**Background**

Survey offices, forest services and border patrols need aerial pictures of places without an airstrip. They order single aircraft, often for a camera of their own. The product is a small unarmed fixed-wing reconnaissance drone that flies a stored route. About 40 are built a year.

**Goals**

- Carry one downward-looking camera of up to 1 kg. The usual one weighs 0.48 kg. Its body is 74 mm long, 80 mm wide and 50 mm high, with a lens 58 mm across and 48 mm long and a 1/4-20 thread in its rear face.
- Stay up for at least two hours at 90 km/h.
- Come down on turf in a clearing 50 m across, sinking at no more than 5 m/s with the tank or store nearly spent.
- If the control signals fail in flight, stop the drive and come down unaided.
- Let the crew fit and remove the wings with one hand tool.

**Constraints**

- Take-off mass at most 15 kg, span at most 2.3 m. Taken apart for an estate car, no piece may be longer than 1.4 m.
- Launch is from the customers' catapult, which pushes at 8 g over 4 m and lets go at about 25 m/s. Its two forks push forward on round necks, 11 mm in diameter and 7 mm wide, whose middles lie 182 mm apart across the aircraft.
- Gusts and turns load the wings to 4 g.
- Air temperature is 0 to 45 °C, with rain.
- The maker is a small airframe workshop. It has no fibre lay-up, and no time to fit shells to one another by hand.

---

I start with the energy. At 25 m/s I expect about 20 N of drag, so 500 W of useful power and, at 60% propeller efficiency, some 830 W at the shaft. Two hours of that from batteries is about 1.7 kWh, or 8 kg of cells at 0.2 kWh/kg. That leaves too little of the 15 kg. A petrol engine burning 0.6 kg/kWh needs 0.5 kg an hour, so 2 kg of fuel is ample. I expect 13 kg at take-off and take loads at 13.5 kg:

- catapult: 13.5 × 9.81 × 8 = 1,060 N, or 530 N on each neck
- lift at 4 g: 265 N on each wing
- canopy opening at 6 g: about 800 N

**No tail, and the propeller behind**

The camera wants clean air and a window free of oil, so the engine goes to the rear. A normal tail would then need booms past the propeller. With 0.7 m of tail arm behind a balance point near 0.67 m, plus the tail's own chord, the pod and booms pass 1.4 m. I choose a tailless wing swept 28°. The sweep puts the elevons about 300 mm behind the balance point, where a straight wing of this chord would give about 160 mm. Fins with rudders stand on the tips.

Each panel is 915 mm long, with chords of 280 and 194 mm. With the strip across the pod the area is 0.48 m². At a lift coefficient of 1, stall comes at √(2 × 127.5 / (1.225 × 0.48)) ≈ 21 m/s, below the catapult's 25 m/s.

The price is a narrow balance range. The tank's middle lies at 630 mm and the aircraft balances near 665 mm, so burning all the fuel moves the balance by 2 × 35 / 13 ≈ 5 mm. I estimate the neutral point at 685 mm, which leaves 20 / 240 = 8% of the mean chord. But that is about the wing's own quarter-chord point. The pod's nose moves it forward, which has to be worked in before release and may call for more trim plates. A steel trim plate in the nose sets it.

**Coming down**

A skid landing at 21 m/s with a friction of 0.5 slides about 45 m after the approach over the trees, so the clearing rules it out. A parachute of 4.5 m² with a drag coefficient of 2.2 sinks at √(2 × 108 / (1.225 × 4.5 × 2.2)) = 4.2 m/s with 11 kg under it. It lies behind the wing under a sprung lid, and four bridle legs run to two plywood frames. While the canopy trails, the front legs take the whole 800 N, so their eyes sit just above the steel foot that backs the front frame.

The latch servo pulls a pin 10.7 mm on a 14 mm arm. It gives 24 N at a third of its stall torque. At top speed, spring and airflow may pull 16 N across the pin, and I expect friction at the catch and in the guide to take about 12 N. The lid stops at 110° on a bar in the deck.

On turf the belly skid absorbs ½ × 11 × 4.2² = 97 J. If it sinks 40 mm, that is 2,400 N, and a 9 mm plywood keel behind it spreads the blow. A full-tank emergency gives about 3,400 N. With the heaviest camera in 45 °C air, even a normal landing gives ½ × 12.1 × 4.6² / 0.04 = 3,200 N. Keel, frames and glue have to be worked out for that, and the buyer has yet to say what damage an emergency may do.

**Keeping the propeller off the grass**

The aircraft rests 6° nose down on the belly skid and a skid under each fin. The hub then stands 35 + 1,123 × sin 6° = 152 mm high, and the 280 mm disc reaches down 139 mm. That leaves 13 mm; a 300 mm disc would leave 3 mm. The wings sag on their tip skids, and I estimate that 4 to 6 mm remain. So the blades are clamped level with the crank 60° before top dead centre, where compression tends to stop the engine.

The tip skids are 3 mm ABS and give first. At 40 MPa, 110 × 3² / 6 = 165 mm³ yields at about 135 N sideways on its 49 mm.

**Wings that come off**

A one-piece wing breaks the 1.4 m limit. Each panel plugs in with a 25 mm tube of 7075-T6 that is bonded into it, and turned to 24.9 mm where it enters a steel socket. With the lift at the panel's area centre, 513 mm outside the socket's mouth, the moment is 265 × 0.513 = 136 N·m. The turned section has 749 mm³, so it sees 182 MPa, roughly a third of yield.

Over 58 mm of engagement that moment becomes forces of about 3.5 kN. I want metal there, so that the fit doesn't creep or wear. Both sockets are therefore welded in a V on a 2 mm S355 saddle between two frames, then reamed. A dowel 89 mm behind the tube sets the incidence, and one M5 screw holds each wing.

Where the tube ends, the spar takes over: a 12 mm plywood web between carbon strips of 12 × 1.5 mm. There the moment is about 70 N·m. With the strips 26 mm apart that gives 2,700 N, or 150 MPa.

**Drives**

The 25 cm³ two-stroke gives 1.5 N·m at 12,000 rpm, which I expect the 11 × 12 propeller to absorb for 34 to 48 N of thrust. Its own two ball bearings carry the shaft, and four silicone mounts hold it to a 9 mm plywood firewall.

At 39 m/s, my guess at top speed, an elevon needs 0.3 × 932 Pa × 0.411 × 0.050² ≈ 0.29 N·m. Its 1 N·m servo gives 1.25 N·m through a 20 mm arm and 25 mm horn, so 0.42 N·m at a third of stall. A rudder needs under 0.08 N·m against 0.12. The throttle lever is light work for a 0.47 N·m mini servo.

The catapult's necks sit on the ends of a 12 mm bar behind the aft frame. Two blocks press its push straight into the plywood. If the M6 screw in a neck carried all the bending alone, 530 × 5.5 / 10.7 gives about 270 MPa, where even an A2-70 screw yields at 450; the clamped flange relieves it.

**Making forty a year without lay-up**

Large skins are vacuum-formed ABS, which asks for open shapes split at the pod's chine and the wing's leading edge. Parts with bosses, pockets and hinges are sintered PA12, so one piece carries what would otherwise be hand-fitted. Frames, inner ribs and spar webs are laser-cut plywood with tenons that locate themselves. The fuel tank is rotomoulded HDPE. The air box beside cylinder and silencer is investment-cast A356, as nylon would not last there. Engine, servos, packs, camera, radio and parachute are bought.

Servo leads pass through the ribs to a keyed plug in each wing root. It floats in foam, so it connects as the wing slides on and carries no flight load. The rear bridle legs lie above the engine's leads. The fuel hose runs under the crankcase to the side away from the silencer.

Frames, trays, tank and saddle are joined into a skeleton and bonded into the belly. Engine and firewall follow, then the aft deck with the parachute, the camera and the packs. The centre section closes over the boards, and the nose cover comes off for the packs. The power board's fuses lie under the centre section, so a blown one means the workshop.

**Check against the brief**

- Camera: the cradle takes 1 kg. At 8 g its back sees 78 × 25 / 469 = 4 MPa, and PA12 yields near 45. Beyond 0.48 kg the balance needs ballast at the tail. Two M4 drive nuts in the firewall hold up to four tungsten plates of 56 × 34 × 4 mm, 135 g each, on its rear face above the sensor's lead. The full kilogram needs 0.52 × 352 / 337 = 0.54 kg there, which is all four. In steel they would be 36 mm thick, and the cylinder's fins begin 28 mm behind the firewall. The plates go on before the engine, as those fins leave no room to put their screws in. Plates supplied to suit the camera thus keep the balance at 665 mm; the margin there stays open until the neutral point is settled. The model carries the usual camera, so short screws close the nuts. With the full kilogram the mass is 14.1 kg, and loads are 4% above those used here. Whether the cylinder stays cool enough behind the plates is to be tested.
- Two hours: to be tested. Fuel suggests about four; the ignition pack gives 3 Ah / 0.6 A = 5 h, and the main pack 10 Ah / 5 A = 2 h even at its full draw.
- Sink rate: met with the usual camera, 4.2 m/s, or 4.4 m/s in 45 °C air. The heaviest camera and its ballast make that √(2 × 118 / (1.11 × 4.5 × 2.2)) = 4.6 m/s, too near 5 for an estimated mass. It isn't shown until a weighed drop confirms it, or a larger canopy is chosen. The 50 m clearing: to be tested, as wind drift decides it.
- Signal failure: a watchdog stops the ignition and opens the latch from either supply. To be tested, as its firmware, which must also let the aircraft slow down first, is still to be written.
- One tool for the wings: met, one hex key and one screw a side.
- Mass: met with the usual camera, about 13 of 15 kg by estimate. The full kilogram's 14.1 kg is too close to call, so the parts must be weighed before release. Span: met, 2.07 m.
- Longest piece: met. The pod is 1.15 m, a wing with its fin 1.24 m corner to corner.
- Catapult: the necks fit, and their screws hold by the sum above. The aft frame, rails and glue that pass the push on still have to be worked out. The margin over stall is to be tested.
- 4 g: to be tested. Tube and caps hold by hand sums, the caps at 150 of the roughly 1,000 MPa that pultruded carbon takes. The saddle's welds and the spar's glue still need theirs. A load test of the whole wing must confirm it.
- 0 to 45 °C and rain: to be tested. The belly drains through three open holes. The parachute's release draws through one diode from each supply. With every servo stalled in 45 °C air I estimate smaller diodes just past their limit, and the closed bay gets hotter than the air outside. So both are 5 A Schottky diodes. At the 2.5 A of the latch's fuse one gives off 2.5 × 0.5 = 1.25 W, which at 50 K/W on the board's copper lifts it 63 K. In a bay at 70 °C, my guess, it reaches 133 °C of the 150 °C it may. A stall must still not last, as the servos heat up themselves, and long engine runs in still air must be avoided too.

Other trade-offs remain. The aircraft must slow to 25 m/s before the canopy opens, since the shock from top speed could exceed 1,000 N; the aft deck has little margin by my estimate, so a deployment test comes first. A rib 4 mm long and 4 mm deep thickens the deck's 2 mm wall just behind the aft frame. No sum shows that it is enough, so the deck's margin still counts as missed: the rib has to be worked out before that test, and made deeper if it falls short. The workshop sets the elevons' end points short of the skin's edge, which a stalled servo can damage. With like plugs the two wing leads could be swapped at the board, as could throttle and latch. So the left wing's plug is of another series than the right one's, and the latch's has five poles, two of them free, against the throttle's three. Neither fits any other socket on the board. Controls are still checked after any rewiring.

The rib is in the model that follows, but until its sum is done the deck holds up every release.

design.py (build123d, millimetres) builds the pieces and their assembly, and ends with product, the parts list, where each made piece names the folder of its shop programs. Its other words: bodies: what moves as one, the first standing still; joins: how the copies of a body hold; joints: a tree, each at 0 in the pose drawn; stops: copies that meet at the end of a range; loops: pins that close a linkage; springs: their two ends; cables: drawn only; order: each copy with the way it comes from, and how far; show: about six seconds of the product at work; along: threaded on before the wire is fixed; yearly: how many are made in a year; spec: the ratings, loads, sizes and flows of such a product; drives: what moves each axis; tools: tool points with their payload; balances: it walks, flies, swims or balances. Part 1 of 5:

FILE: design.py
import functools
import math

from build123d import *


# A tailless camera drone: pod, two plug-in wings with elevons, tip fins with rudders, a two-stroke pusher and a parachute.
# Pieces of the right side are drawn; copy -1 lies on the right, copy -2 on the left.

BOND = 0.1  # glue line
SEAM = 0.3  # between two shells
PLY_THIN, PLY_TRAY, PLY_FRAME, PLY_THICK, PLY_SPAR = 3, 4, 6, 9, 12
SHEET, SADDLE_SHEET = 1.5, 2  # each is bent to an inner radius of its thickness
BEND_RADIUS = SHEET
CLEAR = {2: 2.4, 2.2: 2.6, 2.9: 3.4, 3: 3.4, 4: 4.5, 5: 5.5, 6: 6.6}  # screw: its clearance hole
PILOT = {2.2: 1.7, 2.9: 2.2}  # thread-forming screw: its pilot hole
INSERT_LENGTH = 6

# Pod: x aft from the nose tip along the propeller's axis, z = 0 on the chine
REST_PITCH = 6  # it rests nose down, on the belly skid and both tip skids
NOSE_HEIGHT = 35
POD = Location((0, 0, NOSE_HEIGHT), (0, -REST_PITCH, 0))
POD_ROWS = [  # x, half width at the chine, height of the back, depth of the keel
    (0, 0, 0, 0), (16, 15, 21, 11), (50, 27, 42, 20), (120, 45, 71, 38), (200, 62, 91, 49), (300, 73, 101, 53), (400, 78, 101, 56), (480, 80, 99, 58),
    (620, 83, 93, 62), (750, 85, 86, 66), (830, 86, 83, 69), (910, 82, 80, 66), (990, 68, 76, 56), (1045, 50, 66, 45), (1095, 27, 52, 31)]
KEEL_FLAT = 0.42  # share of the half width
UPPER_CHINE = (0.94, 0.55)  # shares of the half width and of the height
BACK_FLAT = 0.5
POD_WALL = 2
NOSE_START, NOSE_END, CENTRE_END, DECK_END, COWL_END = 0.3, 366, 746, 994, 1088
COWL_TOP, COWL_FLANGE = 12, 2.5
DECK_RIB = (4, 4)  # behind the aft frame: length, depth
SHOULDER_ROWS = [(0, 2, 1, 2), (4, 18, 5.5, 8), (12, 33, 8.5, 15), (30, 44, 7.5, 22), (52, 47, 1.2, 24), (70, 48, -5, 24)]  # inward from the root: growth at nose, faces and tail
SHOULDER_ROOM = [(3, -4, -2, -60), (6, 14, 3, -45), (14, 29, 6, -30), (30, 40, 5, -22), (52, 43, -1.2, -22), (68, 44, -6, -22)]
PITOT_X, PITOT, PITOT_LEAN = 74, (17, 26), 25  # height and reach of its tube
AERIAL_X, AERIAL_HEIGHT, AERIAL_LEAN = 135, 88, 16
COVER_SCREW_X = (94, 347)
SKID_X, SKID_WIDTH = (140, 275), 24
SWITCH, SWITCH_X, SWITCH_Z, SWITCH_FACE = (13, 8, 10), (410, 440), 20, 78.5  # main and stop switch on the right side

# Frames and trays
NOSE_FRAME_X, FRONT_FRAME_X, SPAR_FRAME_X, AFT_FRAME_X, FIREWALL_X = 102, NOSE_END - PLY_FRAME / 2, 510, CENTRE_END - PLY_FRAME / 2, DECK_END - PLY_THICK
TRAY_Z, FLOOR_Z, BATTEN_Z = -4, -34, -52  # undersides of the nose tray, the avionics floor and the tank's batten
NOSE_TENON, TRAY_TENON, FLOOR_TENON, BATTEN_TENON = 30, 70, 40, 20
FLOOR_WIDTH, BATTEN_WIDTH, MORTISE_PLAY = 90, 40, 0.5  # plywood varies in thickness
SADDLE_Z, SADDLE_WIDTH, SADDLE_FOOT, SADDLE_NOTCH = 40, 56, (46, 24), 18
SADDLE_BOLTS = [(y, 26) for y in (14, -14)]
SADDLE_HOLE, SADDLE_HOLE_X, SADDLE_RELIEF = 26, (394, 426), 5  # the cheeks end short of the feet
DRIVE_NUT = (12, 1, 5.2, 4)  # flange and barrel, diameter and length
RAIL_Z, RAIL_THICK = (-14, 12.5), (2.5, 4.5)  # at its foot and above the chine
RAIL_SCREW_X, RAIL_SCREW_Z = (420, 480, 545, 605, 660), 6.5  # under the wings
BELLY_SCREWS, DECK_SCREWS = [(802, 66), (955, 55)], (989.5, 18)  # x, y: through the belly into the tub's corners; through the aft deck into the firewall's edge
ROOF_SCREW_X = 738
ROOF_BLOCK, DECK_PILOT_DEPTH = (12, 16, 74), 15  # the block under that screw: length, width, underside
CORD_CLIP_X, CORD_CLIP = 612, (6, 22, 0.8, 3.2)  # length, width, thickness, height of its tunnel
AFT_RAIL_STEPS, AFT_RAIL_TENON = ((782, -4), (972, 6)), (54, -10, -1)  # x and top under the lug blocks and the cowl's bosses; inner face, bottom and top in the firewall
AFT_RAIL_RAMP, AFT_RAIL_FLANGE = 60, (850, 69)  # the run of each step; end and inner face of the flange under the lug block
NOSE_LIP, NOSE_LIP_TOP, NOSE_LIP_START, NOSE_LIP_GAP = 2, 8, (16, 24), 28  # wall; its tip outside and inside; left open at its foot for the nose frame
KEEL_FRAME_X, KEEL_TENON, KEEL_TENON_X, AIR_LEAD_WAYS = 277, 20, (150, 212), ((-15, -16), (-32, -18))  # the ways lie in the nose frame and the keel frame
WING_LEAD_WAY = (52, 60)  # through the spar frame

# Payload, packs and boards
CAMERA_X, CAMERA, LENS, CRADLE_BASE, CRADLE_BACK = 313, (74, 80, 50), (58, 48), 4, 8
CRADLE_SCREWS = [(CAMERA_X + x, y) for x in (-20, 20) for y in (48, -48)]
CRADLE_ROOF = 58
TRIPOD = 6.35  # 1/4-20
WINDOW, WINDOW_HOLE = (41, 2), 34
PACK_X, MAIN_PACK, IGNITION_PACK_X, IGNITION_PACK = 190, (160, 58, 40), 212, (100, 34, 22)
PACK_STOP, PACK_STOP_TENON = (56, 14), 40
TRIM_PLATES, TRIM_SPACER, TRIM_SCREWS = 1, (4.3, 8, 12), [(18, 7), (-18, 7)]  # it balances 665 mm behind the nose; one plate moves that by 1.4 mm
TRIM_CORNERS = [(11, -21, 2), (26, 0, 2), (26, 15, 3)]
PACK_STRAP_X, STRAP = (184, 240), (20, 1.2)
PACK_PLUG_X, PACK_PLUGS = 250, {"Main": (-41, (16, 8, 16, 10)), "Ignition": (-55, (10, 5, 12, 8))}  # y; the socket's width, thickness and length, the plug's grip
BOARD, BOARD_HOLES, BOARD_X = (56, 76, 1.6), (48, 68), (408, 470)  # power board, autopilot
POWER_BOARD_REACH = 14  # so much wider on the left, for the engine's cut and the parachute's release
EQUIPMENT_X, EQUIPMENT, DAMPER_HOLES, DAMPER, STANDOFF = 439, (124, 84), (88, 44), (10, 15, 3), 8
POWER_PLUGS = {"pack": (-22, 21), "camera": (-23, -11.5), "ignition pack": (-23, -23), "main switch": (-5, 32), "right wing": (9, 33), "ignition": (-13, -33),
               "stop switch": (-3, -33), "left wing": (9, -33), "link": (24, 0), "throttle": (23.5, 22), "latch": (23.5, -22)}
AUTOPILOT_PLUGS = {"link": (-24, 0), "receiver": (-8, 34), "radio": (9, 34), "airspeed": (-8, -34), "speed": (9, -34)}
RECEIVER, RADIO, RADIO_PLAN, AIR_SENSOR, AIR_SENSOR_Z = (40, 40, 12), (44, 12, 28), (217, 39), (10, 24, 18), 2
TANK_X, TANK_WALL = (521, 739), 3
TANK_CORNERS = [(40, -46, 5), (71, -1, 4), (69, 38, 4), (46, 70, 5)]
TANK_STRAP_X, STOPPER_Z, STOPPER = (570, 690), -8, 24
STOPPER_TUBES, STOPPER_REACH = [(-6, -4), (6, -4), (0, 6)], 14  # feed, filler, vent
STOPPER_SQUEEZED, CLUNK, CLUNK_X = 27, (10, 20), 600

# Parachute bay
LID_X, LID_WIDTH, LID_CORNER, LID_GAP = (754, 956), 120, 10, 0.5
LID_PIN, LID_OPEN = (4, 60), 110
LID_HINGE = (967, 0, 76)
LID_KNUCKLES, DECK_KNUCKLES, KNUCKLE = (10, 23), (23.3, 30), 9
LID_ARM, LID_HEEL, LID_STOP = (62, 6), (16, 3), (10.5, 5)  # reach and depth ahead of and behind the pin; where the stop bar begins, its thickness
LID_RIB, TETHER_EYE, TETHER_HOLE = (5, 4), (53, 60), (884, 49)  # width, depth; y, z under the lid; x, z in the tub
LID_SPRING, SPRING_TURNS, SPRING_PRELOAD = (1.4, 7.5, 19.4, 16), 12, 135  # wire, mean diameter, length of the coil, legs: 320 N mm shut
PARACHUTE_CORNERS = [(41, -36, 10), (58.5, -13, 10), (58.5, 42, 12), (36, 68, 14)]
TUB_X, TUB_WALL = (795, 953), 2
TUB_CORNERS = [(43, -38, 5), (61, -14, 5), (61, 100)]
TUB_SCREWS = [(x, 40) for x in (812, 860, 908)]
LATCH_Z, LATCH_PIN, LATCH_HEAD, LATCH_GROOVE = 66, (5, 22), (12, 11.2), (4.5, 3.3)  # groove: from the front, width
LATCH_ARM, LATCH_SWING = 14, 45
LATCH_TRAVEL = 2 * LATCH_ARM * math.sin(math.radians(LATCH_SWING / 2))
LATCH_X = AFT_FRAME_X + PLY_FRAME + LATCH_TRAVEL + 0.05  # the shut pin's front face
CATCH_X, CATCH_Z, CATCH_WIDTH, CATCH_SCREWS = (766, 787.5), 81.5, 30, [(773, 9), (773, -9)]
CATCH_LEGS, CATCH_HOLE = (CATCH_X[1] - CATCH_X[0], CATCH_Z - LATCH_Z + 7), LATCH_PIN[0] + 0.8
CATCH_GAP = 2.5  # to the pin's guide, which the catch swings past
BRIDLE_AT, BRIDLE_Y = (400, 44), 24  # where a leg leaves the back; where it enters the tub
FRONT_EYE_Z = SADDLE_Z + 10  # just over the saddle's foot, which backs the front frame against the bridle's pull
FRONT_EYE, AFT_EYE, EYE = [(y, FRONT_EYE_Z) for y in (14, 34)], [(54, z) for z in (32, 44)], 5  # pairs of holes in the front and the aft frame
LAUNCH_BAR, LAUNCH_BAR_THREAD = 12, 12  # diameter, depth of its threads
LAUNCH_AT, LAUNCH_FACE, LAUNCH_LUG = (770, 9), 85.5, (14, 11, 11)  # lug: flanges, neck, length
LUG_FLANGE, EDGE_BREAK = 2, 0.5
LUG_BLOCK, LUG_BLOCK_Y, LUG_BLOCK_PITCH, LUG_BLOCK_DEPTH = (32, 20, 25), 66, 14, 10
FILLER_AT, VENT_AT, VENT_HOLE, GROMMET = (778, 34), (778, -12), 8, (5, 11, 1.5)  # grommet: bore, lips across and thick
DRAINS, VENT_REACH = [(524, 0), (756, 12), (830, 0)], 12  # the low points of the tank's and the aft bay, at rest and in flight; the vent ends so far outside

# Engine: x from the cylinder's axis toward the propeller
ENGINE_X = 1046
ENGINE = POD * Pos(ENGINE_X, 0, 0)
BORE, STROKE, CON_ROD = 34, 28, 48  # 25 cm3
ENGINE_BACK, ENGINE_NOSE, ENGINE_HOLES = -33, 40, 34
MAIN_BEARING, MAIN_BEARING_X = (12, 24, 6), (13, 33)
CRANK_ROOM, CRANK_WEB, CRANK_PIN_SIZE, PISTON = (47, -7, 12), (40, 5, 11.5), 8, (-12, 10)  # diameter, from, to; the piston from its pin
COOLING_FINS, FIN_LEVELS, PLUG_REACH, PLUG_CAP = (48, 52, 1.6), range(44, 81, 4), 8.5, (13, 104, 121)  # cap: diameter, from, to
PLATE_MARGIN, PLATE_WINDOW, COUNTERSINK, BOBBIN_PLATE = 7.5, 26, 9, 1.5
BOBBIN, BOBBINS, ENGINE_PLATE = (15, 15, 4), [(y, z) for z in (16, -20) for y in (27, -27)], 4
HEAD_TOP, SHROUD_X, SHROUD_SKIRT, SHROUD_SCREW_X, PLUG_HOLE = 82, (-20, 28), 57, (-14, 15), 11
SHROUD_SIDE, SHROUD_EAVES, SHROUD_FLAT, SHROUD_RIDGE = 30, 84, 11, 97  # half width, eaves, half width of the ridge, its height
HEAT_WASHER = (3.2, 7, 2)
AIR_BOX_ROWS = [(SHROUD_X[1] + SEAM, SHROUD_SIDE, SHROUD_EAVES, SHROUD_RIDGE), (40, 21, 85, 88), (56, 20, 85, 87)]  # x, half width, eaves, ridge
AIR_BOX_WALL, AIR_BOX_FLOOR, AIR_BOX_SEAT, FILTER, FILTER_Z, FILTER_LEDGE = 2, 44, 3.5, (35, 36, 3), 64, 1.5
AIR_FOOT, INTAKE, INTAKE_SEAL = (25, 24, 57), 15, (21, 3, 11)  # foot over the carburettor: front, width, top; seal: diameter, thickness, seat over the throttle
AIR_BOX_SCREWS, AIR_BOX_TONGUE, FILTER_POST = [(23.5, 5), (23.5, -5)], (20, 17, 4.5), (7, 7)  # tongue: front, width, thickness; post: diameter, depth of its thread
EARTH_AT, HOSE_CLIP_AT, HOSE_CLIP, EARTH_LUG = (-22, 24, 0), (-27, 0, -24.5), (5, 8, 1, 8), (8, 0.8, 12)  # clip: hose, width, thickness, reach; lug: ring, thickness, reach
FIREWALL_WAYS = {"sensor": (-8, 32), "spark": (38, -3), "fuel": (-38, -3)}
SILENCER, SILENCER_AT, STACK = (38, -36, 40), (-50, 39), (20, -22, 122)  # diameter, from, to; y, z; diameter, x, top
EXHAUST_FACE, EXHAUST_Z, EXHAUST_SCREW_X, SILENCER_FLANGE = -28, 48, (-12, 12), 8
CARB_AT, THROTTLE_ARM, THROTTLE_SWING, THROTTLE_Y = (35, 31), 14, 75, 36
THROTTLE_SERVO_X, THROTTLE_BRACKET = 968, (30, 58, 18)
DRIVER_FACE, PROP_HUB, PROP_DIAMETER, PROP_PITCH, PROP_POSE = 70, (26, 14), 280, 305, 12
PROP_TIMING = 60  # the blades lie level so far before top dead centre, where compression stops the engine
PROP_WASHER, PROP_THREAD = (22, 3), 8.5  # thread beyond the washer
BLADE_ROWS = [(9, 15, 11), (24, 17, 7), (42, 24, 4.5), (70, 32, 3.4), (97, 31, 2.7), (120, 24, 2), (134, 15, 1.3), (PROP_DIAMETER / 2, 6, 0.7)]  # radius, chord, thickness
COWL_SCREWS = [(y * side, z) for y, z in ((50, 36), (54, 12)) for side in (1, -1)]
BALLAST_SCREWS = [(22, 58), (-22, 58)]  # a camera above 0.48 kg takes up to four tungsten plates 56 x 34 x 4 here, on longer screws
IGNITION, IGNITION_Z, IGNITION_SCREWS = (26, 38, 36), -28, [(24, -35), (-24, -35)]

# Wing: from the root's leading edge, x aft, y outward, z = 0 on the chord plane
ROOT_AT, INCIDENCE, ANHEDRAL, SWEEP, PANEL = (421, 90, 70), 4, 7, 28, 915
WING_IN_POD = Pos(ROOT_AT) * Rot(0, INCIDENCE, 0) * Rot(-ANHEDRAL, 0, 0)
WING = POD * WING_IN_POD
ROOT_SECTION = (280, 84, 23, 13.5)  # chord, place of the crest, height above and below the chord
TIP_SECTION = (194, 58, 13, 11)  # less camber than the root, for washout
ELEVON_CHORD, ELEVON_START, ELEVON_LENGTH, ELEVON_GAP, ELEVON_THROW = 55, 575, 411, 1.5, 20  # start and length along the hinge
KNEE_HEIGHT, EDGE_HEIGHT = {1: 8, -1: 6}, 2  # above and below the chord: the straight trailing wedge
SKIN = 1.5
SKIN_SEAM = 0.16  # glue line between the upper and the lower skin
TIP_LEAD = PANEL * math.tan(math.radians(SWEEP))
SPAR_SWEEP = math.degrees(math.atan2(TIP_LEAD + TIP_SECTION[1] - ROOT_SECTION[1], PANEL))
HINGE_SWEEP = math.degrees(math.atan2(TIP_LEAD + TIP_SECTION[0] - ROOT_SECTION[0], PANEL))
SPAR = Location((ROOT_SECTION[1], 0, 0), (0, 0, -SPAR_SWEEP))  # y along the line of the crests
HINGE_Z = 2.5
HINGE = Location((ROOT_SECTION[0] - ELEVON_CHORD, 0, HINGE_Z), (0, 0, -HINGE_SWEEP))  # y along the elevon's hinge
MAIN_SPAR_BACK, MAIN_SPAR_ENDS, REAR_SPAR_BACK, REAR_SPAR_ENDS = -16, (-6, 1005), -3, (3, 990)
RIBS = [(130, PLY_FRAME), (240, PLY_FRAME), (400, PLY_THIN), (565, PLY_THIN), (720, PLY_THIN), (875, PLY_THIN)]  # place along the spar, thickness
ROOT_RIB, TIP_RIB, LEAD_WAY = 10, 12, 30
SPAR_CAP = 1.5  # carbon, on both edges of the main spar
RIB_TENONS, TENON_PLAY = ((7, 6), (5.4, 4)), 0.3  # hole and length in the main and in the rear spar
NOSE_STRIP, NOSE_STRIP_Y = (13, 1.6), (ROOT_RIB, 308, 606, PANEL - TIP_RIB)  # depth, wall; where its three lengths meet
NOSE_RIB, NOSE_RIB_GAP = 3, 2  # the gap to the spar lets the strip bed into the skins' nose
TAIL_STRIP, TAIL_STRIP_Y = (26, 45), (36, 569)  # behind the hinge line; along it
JOINER, JOINER_Z, JOINER_ENDS, JOINER_FIT = (25, 2), 4.3, (-90, 250), 24.9
SOCKET, SOCKET_LENGTH, SOCKET_WEB = (28, 2), 69, (17, 30)  # the web reaches so far ahead of and behind the sockets' apex
SOCKET_REAMED = 59.5  # both are bored and reamed so deep after welding, in a jig on the saddle's bolt holes
JOINER_FIT_LENGTH = 100
JOINER_BED, JOINER_BED_AT = (99, 20), (76, 185)  # length and height; places along the spar
DOWEL_SLOT = 1  # fore-and-aft play for the welded sockets' scatter
DOWEL, DOWEL_AT, DOWEL_ENDS = 10, (89, 56, 2), (-38, 10)  # at the wing screw, along the spar
WING_SCREW_SEAT, WING_SCREW_HOLE = 7.5, 10.5  # the seat lies above the dowel's axis
PLUG, PLUG_AT, PLUG_SOCKET = (20, 9, 14), (44, 27, 3), 22
PLUG_SLEEVE, PLUG_LEAD_IN = (1.5, 12), 0.8  # foam round the wing's plug: thickness, width
SERVO_PLUG, ELEVON_PLUG_AT = (10.5, 4, 18, 5), (-65, 548, -1)
CONTACT_GRIP = 0.03
ELEVON_FRONT, SKIN_EDGE, HINGE_POINTS = 2.4, 0, (22, 205, 388)
SERVO_AT, SERVO_ARM, HORN_ARM = (-88, 599, -0.5), 20, 25  # along the hinge
SERVO_HATCH, SERVO_POST = ((-107.5, -40), (546, 632)), (8.5, 20)
SERVO_FRAME, SERVO_FRAME_WALL, SERVO_PAD = (539, 638), 4, (9, 7)  # along the hinge; pads for the screws: width, depth under the skin
SERVO_FRAME_BACK = 9  # its wall on the rear spar, where the wing is thin
HATCH_SCREWS, HATCH_SEAT = [(-99, 626), (-48, 626)], (-11.5, 4.5)  # from below: their seat, and the tray's thickness there
FRAME_LEAD_WAY = (-34, -1)  # for the rudder's lead
TRAY_SCREWS = [(-80, 567), (-45, 567)]
HORN_SCREWS, HORN_THICK, HORN_ROOT, HORN_FOOT, HORN_PILOT_DEPTH, HINGE_SHANK = [(17, 6), (17, -6)], 2.5, 7, 3, 8.5, 16
CUT_RADIUS = 3  # in the corners of the skins' cut-outs

# Fin: from the tip's leading edge, y = 0 on its middle plane
FIN_THICK = 7.5
FIN = WING * Pos(TIP_LEAD, PANEL + SEAM + FIN_THICK, 0)
FIN_ROWS = [(-8, 16, 190, 7, 4.3), (0, 0, 192, FIN_THICK, 4.3), (208, 157, 256, 4.5, 3)]  # z, leading and trailing edge, half thickness at crest and hinge
FIN_WALL, FIN_SCREWS = 1.3, [(52, 2.5), (122, 2.5)]
FIN_LIP, FIN_SCREW_SEAT = -2.5, 3  # the fin ends ahead of the hinge; its screws bear outside its middle plane
FIN_LEAD_WAY, FIN_PLUG_WAY, RUDDER_BORE = (88, 3), (11, 5), 2.05  # the way passes a servo's plug; the bores are reamed
RUDDER_X, RUDDER_LEAN, RUDDER_FOOT, RUDDER_THROW = 147, 22, 10, 30
RUDDER = Location((RUDDER_X, 0, 0), (0, RUDDER_LEAN, 0))  # z along the rudder's hinge
RUDDER_POSE = -25
RUDDER_LUG, RUDDER_PINS = (203, 210), (-1, 199)
RUDDER_SERVO_AT, RUDDER_ARM = (-45, -0.8, 38), 15
TIP_SKID = [(40, -3), (28, -12), (58, -55.5, 10), (163, -59.2, 10), (192, -8 - BOND), (138, -8 - BOND), (138, -3)]

# Servos: case length and width, length over the ears, pitch of their holes, top and bottom from the ears, output from the end
STANDARD_SERVO = (40.4, 20, 54.5, (49.5, 10), 10, 26.7, 10.1)
MINI_SERVO = (33, 15, 45, (40, 0), 7, 19, 8)
THIN_SERVO = (27, 10, 41, (35, 16), 10, 17, 6.5)  # flat lugs
CORE = 1.2  # of the servos' leads
EAR, ARM_THICK, ARM_RISE, BALL = 2.5, 3, 6.6, (4.8, 5)  # the arm's top stands ARM_RISE above the case

# Standard fasteners
HEADS = {"ISO7380": {3: (5.7, 1.65), 4: (7.6, 2.2), 5: (9.5, 2.75), 6: (10.5, 3.3), TRIPOD: (11, 3.4)}, "ISO4762": {2: (3.8, 2), 3: (5.5, 3), 4: (7, 4)},
         "ISO10642": {4: (8.96, 2.48)}, "TAPPING": {2.2: (4.2, 1.83), 2.9: (5.5, 2.41)}}  # diameter, height
NUTS = {"ISO4032": {2: (4, 1.6)}, "ISO4035": {6: (10, 3), 10: (16, 5)}, "ISO10511": {3: (5.5, 4), 4: (7, 5), 5: (8, 6.2)}, "DIN1587": {8: (13, 16)}}  # across flats, height
WASHERS = {5: (5.3, 10, 1)}


# ---------------------------------------------------------------- geometry

def between(a, b, share):
    return [u + (v - u) * share for u, v in zip(a, b)]


def smooth(rows, x):
    """The row at x, on curves that pass through the given rows and never overshoot them."""
    steps = [b[0] - a[0] for a, b in zip(rows, rows[1:])]
    rates = [[(v - u) / h for u, v in zip(a, b)] for a, b, h in zip(rows, rows[1:], steps)]
    slopes = [rates[0], *([2 * p * q / (p + q) if p * q > 0 else 0 for p, q in zip(a, b)] for a, b in zip(rates, rates[1:])), rates[-1]]
    k = max(0, min(sum(row[0] <= x for row in rows) - 1, len(steps) - 1))
    h = steps[k]
    t = (x - rows[k][0]) / h
    return [(1 + 2 * t) * (1 - t) ** 2 * a + t * (1 - t) ** 2 * h * p + t * t * (3 - 2 * t) * b + t * t * (t - 1) * h * q
            for a, b, p, q in zip(rows[k], rows[k + 1], slopes[k], slopes[k + 1])][1:]


def outline(corners, plane=Plane.XY):
    """A closed wire through corners (u, v); a third number rounds that corner, from so far along each side."""
    points, runs, edges = [Vector(*c[:2]) for c in corners], [], []
    for k, corner in enumerate(corners):
        run = [points[k]]
        if len(corner) > 2:
            a, b = (points[k - 1] - points[k]).normalized(), (points[(k + 1) % len(points)] - points[k]).normalized()
            half = math.radians(a.get_angle(b)) / 2
            run = [points[k] + way * corner[2] for way in (a, (a + b).normalized() * ((1 - math.sin(half)) / math.cos(half)), b)]
        runs.append([plane.from_local_coords(p) for p in run])
    for run, after in zip(runs, runs[1:] + runs[:1]):
        edges += [Edge.make_three_point_arc(*run)] if len(run) > 1 else []
        edges.append(Edge.make_line(run[-1], after[0]))
    return Wire(edges)


def symmetric(corners):
    return [*corners, *[(-c[0], *c[1:]) for c in reversed(corners)]]


def profile(corners):
    """Adds the face inside these corners to the sketch."""
    face = Face(outline(corners))
    add(face if face.normal_at().Z > 0 else -face)


def block(xs, ys, zs, at=Location(), mode=Mode.ADD):
    """A box between these limits, in the coordinates of at."""
    with Locations(at * Pos(sum(xs) / 2, sum(ys) / 2, sum(zs) / 2)):
        Box(abs(xs[1] - xs[0]), abs(ys[1] - ys[0]), abs(zs[1] - zs[0]), mode=mode)


def boss(d, zs, *places, mode=Mode.ADD):
    """A cylinder between these limits along the z of each place."""
    with Locations(*[place * Pos(0, 0, sum(zs) / 2) for place in places or [Location()]]):
        Cylinder(d / 2, abs(zs[1] - zs[0]), mode=mode)


def bore(d, zs, *places):
    boss(d, zs, *places, mode=Mode.SUBTRACT)


def turned(corners, axis=Axis.Z, mode=Mode.ADD):
    """Revolves the corners (radius, place along the axis) about X or Z."""
    with BuildSketch(Plane.XZ) as section:
        profile(corners if axis == Axis.Z else [(c[1], c[0], *c[2:]) for c in corners])
    revolve(section.sketch, axis, mode=mode)


def wide(size, middle=0.0):
    return (middle - size / 2, middle + size / 2)


def facing(point, way, x_dir=None):
    """The place at point whose z points that way."""
    return Location(Plane(point, x_dir=x_dir, z_dir=way))


def across(place):
    """The place on the left for a piece that is symmetric about its XZ plane, or mirrored about it."""
    plane = Plane(place)
    origin, x_dir, z_dir = (Vector(v.X, -v.Y, v.Z) for v in (plane.origin, plane.x_dir, plane.z_dir))
    return facing(origin, z_dir, x_dir)


def both(*places):
    return [*places, *map(across, places)]


def point(place, *at):
    return (place * Pos(*at)).position if at else place.position


def heading(place, *way):
    return point(place, *way) - place.position


FORE, AFT, RIGHT, LEFT, UP, DOWN = (-1, 0, 0), (1, 0, 0), (0, 1, 0), (0, -1, 0), (0, 0, 1), (0, 0, -1)


@functools.cache
def pod_size(x, wall=0.0):
    """Half width of the back and of the belly, height and depth at x, so far inside the outer face."""
    rows = [(math.sqrt(row[0]), *row[1:]) for row in POD_ROWS]
    turns = [math.radians(a) for a in range(-80, 81, 10)] if wall else [0]
    near = [(smooth(rows, math.sqrt(max(x + wall * math.sin(a), 0))), wall * math.cos(a)) for a in turns]
    return [min(row[k] - share * depth for row, depth in near) for k, share in ((0, 1), (0, 1.25), (1, 1), (2, 1))]


def back_corners(size):
    w, _, h, _ = size
    return [(w, 0), (UPPER_CHINE[0] * w, UPPER_CHINE[1] * h, 0.06 * w), (BACK_FLAT * w, h, 0.45 * w)]


def belly_corners(size):
    _, w, _, k = size
    return [(KEEL_FLAT * w, -k, 0.13 * w), (w, 0)]


def ring_corners(size):
    return [*belly_corners(size), *back_corners(size)[1:]]


@functools.cache
def pod_body(corners, start, end, wall=0.0):
    """The back, the belly or both from start to end; with wall, the room inside."""
    a, b = math.sqrt(start), math.sqrt(end)
    count = max(round((b - a) * 2), 8)
    stations = [(a + (b - a) * k / count) ** 2 for k in range(-2 if start > NOSE_FRAME_X / 2 else 0, count + 4)]
    loft_ = Solid.make_loft([outline(symmetric(corners(pod_size(x, wall))), Plane.YZ.offset(x)) for x in stations])
    slab_from = start if start > stations[0] + 0.01 else start - 1
    return loft_.intersect(Solid.make_box(end - slab_from, 400, 400, Plane((slab_from, -200, -200)))).solids()[0]


def on_pod(at, way, wall=0.0):
    """The place where a line from at, inside the pod, leaves it that way; z is square to the shell."""
    def hit(start):
        corners = belly_corners if way == DOWN else back_corners
        ray = Edge.make_line(start, start + Vector(way) * 200)
        rims = [edge for edge in outline(symmetric(corners(pod_size(start.X, wall))), Plane.YZ.offset(start.X)).edges() if abs(edge.center().Z) > 0.01]
        return min((edge.distance_to_with_closest_points(ray) for edge in rims), key=lambda found: found[0])[1]
    start, side = Vector(at), Vector(way).cross(Vector(AFT))
    normal = (hit(start + Vector(AFT)) - hit(start - Vector(AFT))).cross(hit(start + side) - hit(start - side)).normalized()
    normal *= math.copysign(1, normal.dot(Vector(way)))
    return facing(hit(start), normal, Vector(AFT) - normal * normal.X)


def foil(lead, chord, crest, height, side, wall=0.0):
    """Bezier points (x, z) of one side of the wing's section: nose, back, trailing wedge and its edge."""
    nose, knee_x, tail = lead + 1.12 * wall, lead + chord - ELEVON_CHORD, lead + chord - 1.08 * wall
    top, knee, edge = height - wall, KNEE_HEIGHT[side] - wall, EDGE_HEIGHT - wall
    crest, slope = lead + crest, (KNEE_HEIGHT[side] - EDGE_HEIGHT) / ELEVON_CHORD
    run, wedge_end = knee_x - crest, (tail - edge, knee - slope * (tail - edge - knee_x))
    curves = [[(nose, 0), (nose, 0.6 * top - 0.3 * wall), (nose + 0.4 * (crest - nose), top), (crest, top)],
              [(crest, top), (crest + 0.35 * run, top), (knee_x - 0.3 * run, knee + 0.3 * run * slope), (knee_x, knee)],
              [(knee_x, knee), wedge_end], [wedge_end, (tail, edge), (tail, 0)]]
    return [[(x, side * z) for x, z in curve] for curve in curves]


def wing_foil(y, side, wall=0.0):
    chord, crest, above, below = between(ROOT_SECTION, TIP_SECTION, y / PANEL)
    return foil(TIP_LEAD * y / PANEL, chord, crest, above if side > 0 else below, side, wall)


def foil_wire(sides, y):
    edges = [Edge.make_bezier(*[(x, y, z) for x, z in curve]) for curves in sides for curve in curves]
    return Wire(edges if len(sides) == 2 else [*edges, Edge.make_line(edges[-1] @ 1, edges[0] @ 0)])


@functools.cache
def wing_body(start, end, wall=0.0, sides=(1, -1)):
    """The wing between two stations; with wall, the room inside its skins."""
    return Solid.make_loft([foil_wire([wing_foil(y, side, wall) for side in sides], y) for y in (start, end)], ruled=True)


def skin_height(at, side, wall=0.0):
    """The z of the upper (1) or lower (-1) face at a point of the wing's plan."""
    curve = next(c for c in wing_foil(at.Y, side, wall) if c[-1][0] >= at.X)
    low, high = 0.0, 1.0
    for _ in range(30):
        points, t = curve, (low + high) / 2
        while len(points) > 1:
            points = [between(a, b, t) for a, b in zip(points, points[1:])]
        low, high = (t, high) if points[0][0] < at.X else (low, t)
    return points[0][1]


def room_height(places, side):
    """How far a part that is bonded into the wing may reach at all these points."""
    return side * min(side * skin_height(at, side, SKIN + BOND) for at in places)


def on_skin(at):
    """The place on the upper skin above a point of the plan; z is square to the skin, and x points along the hinge."""
    a, b, c, d = (p + Vector(0, 0, skin_height(p, 1) - p.Z) for p in (at + Vector(way) for way in (AFT, FORE, RIGHT, LEFT)))
    normal, along = (a - b).cross(c - d).normalized(), heading(HINGE, *RIGHT)
    return facing((at.X, at.Y, skin_height(at, 1)), normal, along - normal * normal.dot(along))


@functools.cache
def shoulder_body(hollow):
    """The fairing between the pod and the wing's root, or the room in it."""
    rows, (chord, crest, above, below) = SHOULDER_ROOM if hollow else SHOULDER_ROWS, ROOT_SECTION
    wires = []
    for k in range(12):
        depth = rows[0][0] + (rows[-1][0] - rows[0][0]) * (k / 11) ** 2
        nose, face, tail = smooth(rows, depth)
        sides = [foil(-nose, chord + nose + tail, crest + 0.8 * nose, height, side) for side, height in ((1, above + face), (-1, below + max(face, 0) / 2 - 2 * hollow))]
        wires.append(foil_wire(sides, -SEAM - depth))
    return Solid.make_loft(wires)


def fin_body(rows, wall=0.0, short=0.0):
    """Fin and rudder as one blade; with wall, the room in the fin, which ends short of the hinge."""
    wires = []
    for z, lead, trail, thick, knee in rows:
        lead, thick, knee, hinge = lead + 3 * wall, thick - wall, knee - wall, RUDDER_X + z * math.tan(math.radians(RUDDER_LEAN)) - short
        crest = lead + 0.38 * (hinge - lead)
        curves = [[(lead, 0), (lead, 0.6 * thick), (lead + 0.4 * (crest - lead), thick), (crest, thick)], [(crest, thick), ((crest + hinge) / 2, thick), (hinge, knee)]]
        curves += [[(hinge, knee), (hinge, 0)]] if wall else [[(hinge, knee), (trail, 0.6)], [(trail, 0.6), (trail, 0)]]
        wires.append(Wire([Edge.make_bezier(*[(x, side * y, z) for x, y in curve]) for side in (1, -1) for curve in curves]))
    return Solid.make_loft(wires, ruled=True)


# ---------------------------------------------------------------- places

JOINER_AXIS = SPAR * facing((0, 0, JOINER_Z), RIGHT, AFT)  # z outward along the joiner
APEX = -point(WING * JOINER_AXIS).Y / heading(WING * JOINER_AXIS, *UP).Y  # where both joiners' axes meet
SOCKET_MITRE = heading(WING * JOINER_AXIS, *UP).get_angle(Vector(RIGHT))
SOCKET_WAY = heading(WING * JOINER_AXIS, *UP)
SOCKET_AT = facing(point(WING * JOINER_AXIS, 0, 0, APEX + SADDLE_SHEET / 2 / SOCKET_WAY.Y), SOCKET_WAY, SOCKET_WAY * SOCKET_WAY.Y - Vector(RIGHT))
DOWEL_AXIS = SPAR * facing(DOWEL_AT, RIGHT, UP)  # x up the wing screw
PLUG_PLACE = SPAR * facing(PLUG_AT, RIGHT, AFT)
WING_SCREW = SPAR * Pos(DOWEL_AT) * Pos(0, 0, WING_SCREW_SEAT)

PITOT_AT, AERIAL_AT, *COVER_SCREWS = (on_pod((x, 0, 1), UP) for x in (PITOT_X, AERIAL_X, *COVER_SCREW_X))
BRIDLE_HOLE = on_pod((*BRIDLE_AT, 1), UP)
WINDOW_AT = on_pod((CAMERA_X, 0, -1), DOWN, POD_WALL)
VENT = on_pod((*VENT_AT, -1), DOWN)
TUB_SCREW_AT = both(*[on_pod((x, 0, z), RIGHT) for x, z in TUB_SCREWS])
RAIL_SCREW_AT = [on_pod((x, 0, RAIL_SCREW_Z), RIGHT) for x in RAIL_SCREW_X]
BELLY_SCREW_AT = both(*[on_pod((*at, -1), DOWN) for at in BELLY_SCREWS])
DECK_SCREW_AT = both(on_pod((*DECK_SCREWS, 1), UP))
DECK_PILOT_AT = [Location(Plane.YZ.offset(FIREWALL_X)).inverse() * at for at in DECK_SCREW_AT]
ROOF_SCREW_AT, CORD_CLIP_AT = (on_pod((x, 0, 1), UP) for x in (ROOF_SCREW_X, CORD_CLIP_X))
PACK_PLUG_AT = {name: facing((PACK_PLUG_X, y, TRAY_Z + PLY_TRAY + BOND + size[1] / 2), FORE, RIGHT) for name, (y, size) in PACK_PLUGS.items()}
PACK_STOP_X = PACK_X + MAIN_PACK[0] / 2 + SEAM
SWITCH_AT = [facing((x, SWITCH_FACE, SWITCH_Z), RIGHT, UP) for x in SWITCH_X]
LAUNCH_LUG_AT = both(facing((LAUNCH_AT[0], LAUNCH_FACE, LAUNCH_AT[1]), RIGHT))
LUG_BLOCK_HOLES = [facing((0, 0, z), FORE) for z in wide(LUG_BLOCK_PITCH)]
LAUNCH_BAR_ENDS = [facing((0, 0, side * LAUNCH_FACE), (0, 0, side)) for side in (1, -1)]
LUG_HOLE = facing((LAUNCH_AT[0] - AFT_FRAME_X - PLY_FRAME, LUG_BLOCK[1] / 2, 0), RIGHT)
FILLER = facing((FILLER_AT[0], LAUNCH_FACE - 2, FILLER_AT[1]), RIGHT)
COWL_SCREW_AT = [facing((FIREWALL_X, y, z), AFT) for y, z in COWL_SCREWS]  # on the firewall's front face
LID_AXIS = facing(LID_HINGE, RIGHT, AFT)
LID_OPENED = Location(LID_HINGE, (0, LID_OPEN, 0))
LID_RIB_X = LID_HINGE[0] - LID_ARM[0]
CATCH_SCREW_AT = [Pos(x, y, pod_size(x)[2] + 0.3) for x, y in CATCH_SCREWS]
CAMERA_SCREW_AT = facing((CAMERA_X + CAMERA[0] / 2, 0, CRADLE_BASE + CAMERA[2] / 2), AFT)
DAMPER_AT = [Pos(EQUIPMENT_X + x, y, FLOOR_Z + PLY_TRAY) for x in wide(DAMPER_HOLES[0]) for y in wide(DAMPER_HOLES[1])]
EQUIPMENT_Z = FLOOR_Z + PLY_TRAY + DAMPER[1]
BOARD_POSTS = [(middle + x, y) for middle in BOARD_X for x in wide(BOARD_HOLES[0]) for y in wide(BOARD_HOLES[1])]
BOBBIN_AT = [facing((DECK_END, y, z), AFT) for y, z in BOBBINS]
ENGINE_SCREWS = [(y, z) for y in wide(ENGINE_HOLES) for z in wide(ENGINE_HOLES)]
FILTER_AT = facing((AIR_BOX_ROWS[-1][0], 0, FILTER_Z), AFT, RIGHT)
SILENCER_SCREW_AT = [facing((x, EXHAUST_FACE, EXHAUST_Z), LEFT) for x in EXHAUST_SCREW_X]
AIR_BOX_SCREW_AT = [Pos(x, y, SHROUD_RIDGE - SHEET) for x, y in AIR_BOX_SCREWS]
FILTER_SEAT = FILTER_AT * Pos(0, 0, -FILTER[2])
EARTH, HOSE_SEAT = facing(EARTH_AT, RIGHT, DOWN), facing(HOSE_CLIP_AT, DOWN, AFT)


def servo_holes(servo):
    length, _, _, (along, apart), _, _, output = servo
    return [(output - length / 2 + x, y) for x in wide(along) for y in sorted(set(wide(apart)))]


def lead_height(servo):
    """Where the lead leaves the end of the case: near its bottom, or between the flat lugs."""
    return (servo[4] - servo[5]) / 2 if servo == THIN_SERVO else 4 - servo[5]


def ball_on(arm, servo, reach):
    """The middle of the ball link on a servo's arm."""
    return arm * Pos(reach, 0, servo[4] + ARM_RISE + BALL[1] / 2)


def rod_between(ball, other):
    return facing(ball.position, heading(ball, *UP), other.position - ball.position)


def rod_length(ball, other):
    return (other.position - ball.position).length


ELEVON_SERVO = HINGE * facing(SERVO_AT, RIGHT, FORE)
ELEVON_ARM = ELEVON_SERVO * Rot(0, 0, -90)
ELEVON_ARM_BALL = ball_on(ELEVON_ARM, STANDARD_SERVO, SERVO_ARM)
SERVO_POSTS = [ELEVON_SERVO * Pos(x, 0, 0) for x in sorted({x for x, _ in servo_holes(STANDARD_SERVO)})]
TRAY_SCREW_AT = [on_skin(point(HINGE, *at, 0)) for at in TRAY_SCREWS]
HATCH_SCREW_AT = [HINGE * facing((x, y, HATCH_SEAT[0]), DOWN, AFT) for x, y in HATCH_SCREWS]
ELEVON_PLUG = HINGE * facing(ELEVON_PLUG_AT, RIGHT, AFT)
RUDDER_PLUG = facing((TIP_LEAD + FIN_LEAD_WAY[0], PANEL - 1, FIN_LEAD_WAY[1] - 1), RIGHT, AFT)
ELEVON = HINGE * Pos(0, ELEVON_START, 0)
ELEVON_WIDTH = ELEVON_CHORD * math.cos(math.radians(HINGE_SWEEP))
HORN = ELEVON * Pos(0, point(ELEVON.inverse() * ELEVON_ARM_BALL).Y + (BALL[1] + HORN_THICK) / 2, 0)
HORN_BALL = HORN * facing((0, -(BALL[1] + HORN_THICK) / 2, -HORN_ARM), LEFT, AFT)
ELEVON_UNDERSIDE = Pos(0, 0, -KNEE_HEIGHT[-1] - HINGE_Z) * Rot(0, -math.degrees(math.atan2(KNEE_HEIGHT[-1] - EDGE_HEIGHT, ELEVON_WIDTH)), 0)
HORN_SCREW_AT = [ELEVON_UNDERSIDE * facing((x, y, 0), DOWN) for x, y in HORN_SCREWS]

RUDDER_SERVO = RUDDER * facing(RUDDER_SERVO_AT, UP, FORE)
RUDDER_LUG_AT = [RUDDER_SERVO * facing((x, THIN_SERVO[1] / 2, z + (THIN_SERVO[4] - THIN_SERVO[5]) / 2), RIGHT) for x, z in servo_holes(THIN_SERVO)]
RUDDER_SERVO_ARM = RUDDER_SERVO * Rot(0, 0, 90 + RUDDER_POSE)
RUDDER_ARM_BALL = ball_on(RUDDER_SERVO_ARM, THIN_SERVO, RUDDER_ARM)
RUDDER_BALL_Z = point(RUDDER.inverse() * RUDDER_ARM_BALL).Z
RUDDER_TURN = RUDDER * Rot(0, 0, RUDDER_POSE)
RUDDER_BALL = RUDDER_TURN * Pos(0, -RUDDER_ARM, RUDDER_BALL_Z)

THROTTLE_FACE = THROTTLE_Y - MINI_SERVO[4] - ARM_RISE - BALL[1] / 2
THROTTLE_SERVO = facing((THROTTLE_SERVO_X, THROTTLE_FACE, CARB_AT[1]), RIGHT, UP)
THROTTLE_SERVO_ARM = THROTTLE_SERVO * Rot(0, 0, -THROTTLE_SWING / 2)
THROTTLE_ARM_BALL = ball_on(THROTTLE_SERVO_ARM, MINI_SERVO, THROTTLE_ARM)
THROTTLE = facing((ENGINE_X + CARB_AT[0], 0, CARB_AT[1]), RIGHT, UP) * Rot(0, 0, -THROTTLE_SWING / 2)
THROTTLE_BALL = THROTTLE * Pos(THROTTLE_ARM, 0, THROTTLE_Y)
BRACKET_Z = CARB_AT[1] + MINI_SERVO[6] - MINI_SERVO[0] / 2
BRACKET_WINDOW = (MINI_SERVO[1] + 0.5, MINI_SERVO[0] + 0.5)
BRACKET_SCREWS = [(THROTTLE_FACE - THROTTLE_BRACKET[2] + 5, BRACKET_Z + z) for z in (20, -20)]

LATCH_SERVO_AT = (LATCH_X + LATCH_GROOVE[0] + LATCH_GROOVE[1] / 2 - LATCH_TRAVEL / 2, 0.5 - LATCH_ARM, LATCH_Z - LATCH_HEAD[0] / 2 - 0.5 - ARM_RISE - STANDARD_SERVO[4])
LATCH_SERVO = facing(LATCH_SERVO_AT, UP, LEFT)
LATCH_SERVO_ARM = LATCH_SERVO * Rot(0, 0, 180 - LATCH_SWING / 2)
LATCH_PEG = LATCH_SERVO_ARM * Pos(LATCH_ARM, 0, STANDARD_SERVO[4] + ARM_RISE - ARM_THICK)

CRANK_PIN = (0, STROKE / 2, 0)
CRANK_TURN = Rot(90 - PROP_TIMING + PROP_POSE, 0, 0)
BIG_END = point(CRANK_TURN, *CRANK_PIN)
PISTON_PIN = (0, 0, BIG_END.Z + math.sqrt(CON_ROD ** 2 - BIG_END.Y ** 2))

SPRING_LEG_Z = LID_HINGE[2] - LID_SPRING[1] / 2
LUG_BLOCK_SCREWS = [(y, z) for y in (LUG_BLOCK_Y, -LUG_BLOCK_Y) for z in wide(LUG_BLOCK_PITCH, LAUNCH_AT[1])]
SADDLE_X = (FRONT_FRAME_X + PLY_FRAME, SPAR_FRAME_X)

MAIN_SPAR = SPAR * Pos(MAIN_SPAR_BACK - PLY_SPAR / 2, 0, 0) * Rot(0, 0, 90)  # x along each spar
REAR_SPAR = HINGE * Pos(REAR_SPAR_BACK - PLY_FRAME / 2, 0, -HINGE_Z) * Rot(0, 0, 90)
RIB_AT = [SPAR * Pos(0, station, 0) for station, _ in RIBS]
COVE_RIB = ELEVON * Pos(0, -ELEVON_GAP - 0.5 - PLY_THIN / 2, -HINGE_Z)
FIN_SCREW_AT = [facing((TIP_LEAD + x, PANEL, z), RIGHT) for x, z in FIN_SCREWS]  # on the tip rib's face
ELEVON_HINGE_HOLES = [facing((ELEVON_FRONT, y, 0), FORE) for y in HINGE_POINTS]
ELEVON_HORN_HOLES = [ELEVON.inverse() * HORN * place for place in HORN_SCREW_AT]

ALONG_CRANK = facing((0, 0, 0), AFT)
CARB_AXIS = facing((CARB_AT[0], 0, CARB_AT[1]), RIGHT)

ENGINE_SCREW_AT = [facing((ENGINE_BACK, y, z), FORE) for y, z in ENGINE_SCREWS]
SHROUD_SLOPE = math.degrees(math.atan2(SHROUD_RIDGE - SHROUD_EAVES, SHROUD_SIDE - SHROUD_FLAT))
SHROUD_UNDERSIDE = SHROUD_RIDGE - SHEET
HEAD_BOSS_TOP = SHROUD_UNDERSIDE - HEAT_WASHER[2]
CARB_NIPPLE = facing((CARB_AT[0], 19, CARB_AT[1] - 9), DOWN)
TRIPOD_AT = facing((CAMERA[0] / 2, 0, -CAMERA[2] / 2), AFT)
STOPPER_AT = facing((TANK_X[1], 0, STOPPER_Z), AFT, RIGHT)

# ---------------------------------------------------------------- the pod's shells

def belly_room():
    return pod_body(belly_corners, POD_WALL + 0.4, DECK_END + 2, POD_WALL)


def nose_room():
    return pod_body(back_corners, POD_WALL + 0.4, NOSE_END + 2, POD_WALL)


def trim_rim(side, seam=SEAM):
    """Leaves half a seam at the parting plane of a shell that lies above (1) or below (-1) it."""
    block((-10, 1200), (-200, 1000), (side * seam / 2, -side * 5), mode=Mode.SUBTRACT)


def make_belly():  # its fuel-proof two-pack paint covers the inside too, once the frames are bonded in
    with BuildPart() as belly:
        add(pod_body(belly_corners, NOSE_START, DECK_END - SEAM))
        trim_rim(-1)
        add(belly_room(), mode=Mode.SUBTRACT)
        bore(WINDOW_HOLE, (-90, -30), Pos(CAMERA_X, 0))
        bore(VENT_HOLE, (-90, -30), *[Pos(*at) for at in (VENT_AT, *DRAINS)])  # the tank's vent, and open drains
        bore(CLEAR[2.9], (-4, 1), *BELLY_SCREW_AT)
    return belly.part


def make_nose_cover():
    with BuildPart() as cover:
        add(pod_body(back_corners, NOSE_START, NOSE_END - SEAM))
        trim_rim(1)
        add(nose_room(), mode=Mode.SUBTRACT)
        bore(CLEAR[3], (-5, 5), *COVER_SCREWS)
        bore(CLEAR[6], (-5, 5), PITOT_AT, AERIAL_AT)
    return cover.part


def make_centre_section():
    shoulder, shoulder_room = (shoulder_body(hollow).moved(WING_IN_POD) for hollow in (False, True))
    with BuildPart() as seats:  # they stay standing in the hollow, and run into the root wall
        for place in both(WING_IN_POD * DOWEL_AXIS):  # each dowel's boss hangs on a web from the roof as well
            boss(DOWEL + 6, (DOWEL_ENDS[0] - 2, 0), place)
            block((0, 40), wide(4), (DOWEL_ENDS[0] - 1, -1), place)
        for place in both(WING_IN_POD * PLUG_PLACE):
            block(wide(PLUG[0] + 4), wide(PLUG[1] + 4), (-PLUG_SOCKET, 5), place)
    with BuildPart() as centre:
        add(pod_body(back_corners, NOSE_END, CENTRE_END - SEAM))
        add([shoulder, shoulder.mirror(Plane.XZ)])
        add([room - seats.part for room in (shoulder_room, shoulder_room.mirror(Plane.XZ))], mode=Mode.SUBTRACT)
        boss(18, (-3, 0), *SWITCH_AT)
        trim_rim(1)
        add(pod_body(back_corners, NOSE_END - 2, CENTRE_END + 2, POD_WALL) - seats.part, mode=Mode.SUBTRACT)
        bore(DOWEL + 2 * BOND, (DOWEL_ENDS[0], 0), *both(WING_IN_POD * DOWEL_AXIS))
        for place in both(WING_IN_POD * PLUG_PLACE):
            block(wide(PLUG[0] + 2 * BOND), wide(PLUG[1] + 2 * BOND), (-PLUG_SOCKET - 1, 5), place, Mode.SUBTRACT)
        bore(JOINER[0] + 1, (-40, 15), *both(WING_IN_POD * JOINER_AXIS))
        bore(6.2, (-6, 1), *SWITCH_AT)
        for place in SWITCH_AT:  # a pocket keeps each switch from turning
            block(wide(SWITCH[0] + 0.4), wide(SWITCH[1] + 0.4), (-8, -2), place, Mode.SUBTRACT)
        bore(6, (-12, 8), *both(BRIDLE_HOLE))
        bore(CLEAR[3], (-4, 1), *both(*RAIL_SCREW_AT))
        bore(CLEAR[2.9], (-4, 1), ROOF_SCREW_AT)
    return centre.part


def rail_outline(start, end):
    """What lies outside a rail's inner face."""
    (low, high), sections = RAIL_Z, []
    for k in range(13):
        x = start - 1 + (end - start + 2) * k / 12
        w, belly, height, keel = pod_size(x, POD_WALL)
        foot, top = belly * (1 + (1 - KEEL_FLAT) * low / keel), w * (1 - (1 - UPPER_CHINE[0]) * high / (UPPER_CHINE[1] * height))
        sections.append(outline([(foot - RAIL_THICK[0], low), (100, low), (100, high), (top - RAIL_THICK[1], high), (w - RAIL_THICK[1], 0)], Plane.YZ.offset(x)))
    return Solid.make_loft(sections, ruled=True)


def rail_room(start, end):
    add([pod_body(belly_corners, start, end, POD_WALL + BOND), pod_body(back_corners, start, end, POD_WALL + 0.03)])


@functools.cache
def make_right_rail():  # bonded along the chine; it ties the centre section to the belly, and backs the aft frame
    ends = FRONT_FRAME_X + PLY_FRAME + BOND, AFT_FRAME_X - BOND
    with BuildPart() as rail:
        rail_room(*ends)
        add(rail_outline(*ends), mode=Mode.INTERSECT)
        bore(4, (-10, 0), *RAIL_SCREW_AT)
    return rail.part


def make_left_rail():
    return left_hand(make_right_rail())


@functools.cache
def make_right_aft_rail():  # aligns the aft deck on the belly; its tenon and shoulder set the firewall from the aft frame
    ends, (inner, low, high) = (AFT_FRAME_X + PLY_FRAME + BOND, DECK_END - SEAM), AFT_RAIL_TENON
    with BuildPart() as keep:
        add(rail_outline(*ends))
        block((FIREWALL_X - 10, DECK_END), (inner - 2, 90), (low - 2, high))
        block((AFT_FRAME_X, AFT_RAIL_FLANGE[0]), (AFT_RAIL_FLANGE[1], 90), (RAIL_Z[0], AFT_RAIL_STEPS[0][1]))
        for x, ramp, (step, top) in zip((0, DECK_END + 5), (AFT_RAIL_RAMP, -AFT_RAIL_RAMP), AFT_RAIL_STEPS):
            with BuildSketch(Plane.XZ):
                profile([(x, top), (step, top, 1), (step + ramp, 20), (x, 20)])
            extrude(amount=-110, mode=Mode.SUBTRACT)
        with BuildPart(mode=Mode.SUBTRACT):
            block((FIREWALL_X - BOND, DECK_END + 5), (0, 110), (-20, 20))
            block((FIREWALL_X - 1, DECK_END + 5), (inner, 110), (low, high), mode=Mode.SUBTRACT)
    with BuildPart() as rail:
        rail_room(*ends)
        add(keep.part, mode=Mode.INTERSECT)
    return rail.part


def make_left_aft_rail():
    return left_hand(make_right_aft_rail())


def make_nose_lip():  # stands behind the nose cover's seam: it guides the cover's rim, and keeps out wind and rain
    with BuildPart() as lip:
        add(pod_body(ring_corners, NOSE_LIP_START[0], FRONT_FRAME_X - BOND, POD_WALL + BOND))
        block((0, NOSE_END), (-90, 90), (TRAY_Z, NOSE_LIP_TOP), mode=Mode.INTERSECT)
        add(pod_body(ring_corners, NOSE_LIP_START[1], NOSE_END, POD_WALL + BOND + NOSE_LIP), mode=Mode.SUBTRACT)
        block((NOSE_FRAME_X - BOND, NOSE_FRAME_X + NOSE_LIP_GAP), (-90, 90), (-20, TRAY_Z + PLY_TRAY + BOND), mode=Mode.SUBTRACT)
    return lip.part


def lid_plan(gap, mode):
    """The lid with its tongue, which reaches back to the hinge."""
    with BuildSketch(Plane.XY.offset(20)) as plan:
        with Locations((sum(LID_X) / 2, 0)):
            RectangleRounded(LID_X[1] - LID_X[0] + 2 * gap, LID_WIDTH + 2 * gap, LID_CORNER + gap)
        with Locations((LID_X[1], 0)):
            Rectangle(2 * (LID_HINGE[0] - KNUCKLE / 2 - 1 - LID_X[1]), 2 * (DECK_KNUCKLES[0] if gap else LID_KNUCKLES[1]))
    extrude(plan.sketch, amount=90, mode=mode)


def side_plates(corners, ys, at=Location()):
    """Extrudes the corners (x, z) between these limits on each side."""
    for y in (ys[1], -ys[0]):
        with BuildSketch(Plane(at * Pos(0, y, 0) * Location(Plane.XZ))) as plate:
            profile(corners)
        extrude(plate.sketch, amount=ys[1] - ys[0])


def heel_face(x, beyond=0.0):
    """A point (x, z) from the hinge on the underside of the lid's heel."""
    return x, (LID_ARM[1] - LID_HEEL[1]) * x / LID_HEEL[0] - LID_ARM[1] - beyond


def deck_shell():
    add(pod_body(back_corners, CENTRE_END, DECK_END))
    trim_rim(1)
    add(pod_body(back_corners, CENTRE_END - 2, DECK_END + 2, POD_WALL), mode=Mode.SUBTRACT)


def make_aft_deck():
    (x, _, z), (length, depth), start = LID_HINGE, DECK_RIB, AFT_FRAME_X + PLY_FRAME + SEAM
    with BuildPart() as rib:
        add(pod_body(back_corners, start, start + length, POD_WALL / 2))
        add(pod_body(back_corners, start - 2, start + length + 2, POD_WALL + depth), mode=Mode.SUBTRACT)
        trim_rim(1)
    (stop, thick), heel = LID_STOP, LID_HEEL[0]
    with BuildPart() as deck:
        deck_shell()
        add(rib.part)
        lid_plan(LID_GAP, Mode.SUBTRACT)
        block((x - KNUCKLE, x + KNUCKLE / 2 + 1), wide(2 * DECK_KNUCKLES[0]), (z - 8, z + 8), mode=Mode.SUBTRACT)  # room for the lid's knuckles and the spring
        for side in (1, -1):  # slots for its heels
            block((x, x + heel + 1), (side * (LID_KNUCKLES[0] - SEAM), side * DECK_KNUCKLES[0]), (z - 8, z + 8), mode=Mode.SUBTRACT)
        boss(KNUCKLE, DECK_KNUCKLES, *both(LID_AXIS))
        side_plates([(heel, -3.5), (-10, -3), (-13, -7), (-13, -14), (-7, -16)], DECK_KNUCKLES, Pos(LID_HINGE))  # cheeks, and the bar on which the heels stop
        side_plates([heel_face(stop), heel_face(heel), heel_face(heel, thick), heel_face(stop, thick)], (0, DECK_KNUCKLES[0] + 1), LID_OPENED)
        block((x + KNUCKLE / 2 + 1, x + LID_SPRING[3] + 1.5), (SEAM - LID_KNUCKLES[0], 0), (SPRING_LEG_Z + LID_SPRING[0] / 2, z))  # the spring's seat
        bore(LID_PIN[0] + 0.1, (-60, 60), LID_AXIS)
        boss(17, (-6, -0.2), *LAUNCH_LUG_AT)
        bore(LAUNCH_BAR + 0.5, (-12, 1), *LAUNCH_LUG_AT)
        boss(16, (-6, 0), FILLER)
        bore(10.2, (-8, 1), FILLER)
        for y, high in COWL_SCREWS:  # bosses for the screws through the firewall
            wall = on_pod((FIREWALL_X, 0, high + 4), RIGHT, POD_WALL / 2).position.Y
            with BuildSketch(Plane.XY.offset(high - 4)):
                profile([(FIREWALL_X - back, math.copysign(out, y)) for back, out in ((0, abs(y) - 4), (10, abs(y) - 4), (10, wall + 2.2), (0, wall))])
            extrude(amount=8)
        bore(4, (-INSERT_LENGTH - 2, 0), *COWL_SCREW_AT)
        bore(CLEAR[2.9], (-4, 1), *TUB_SCREW_AT, *DECK_SCREW_AT)
    return deck.part
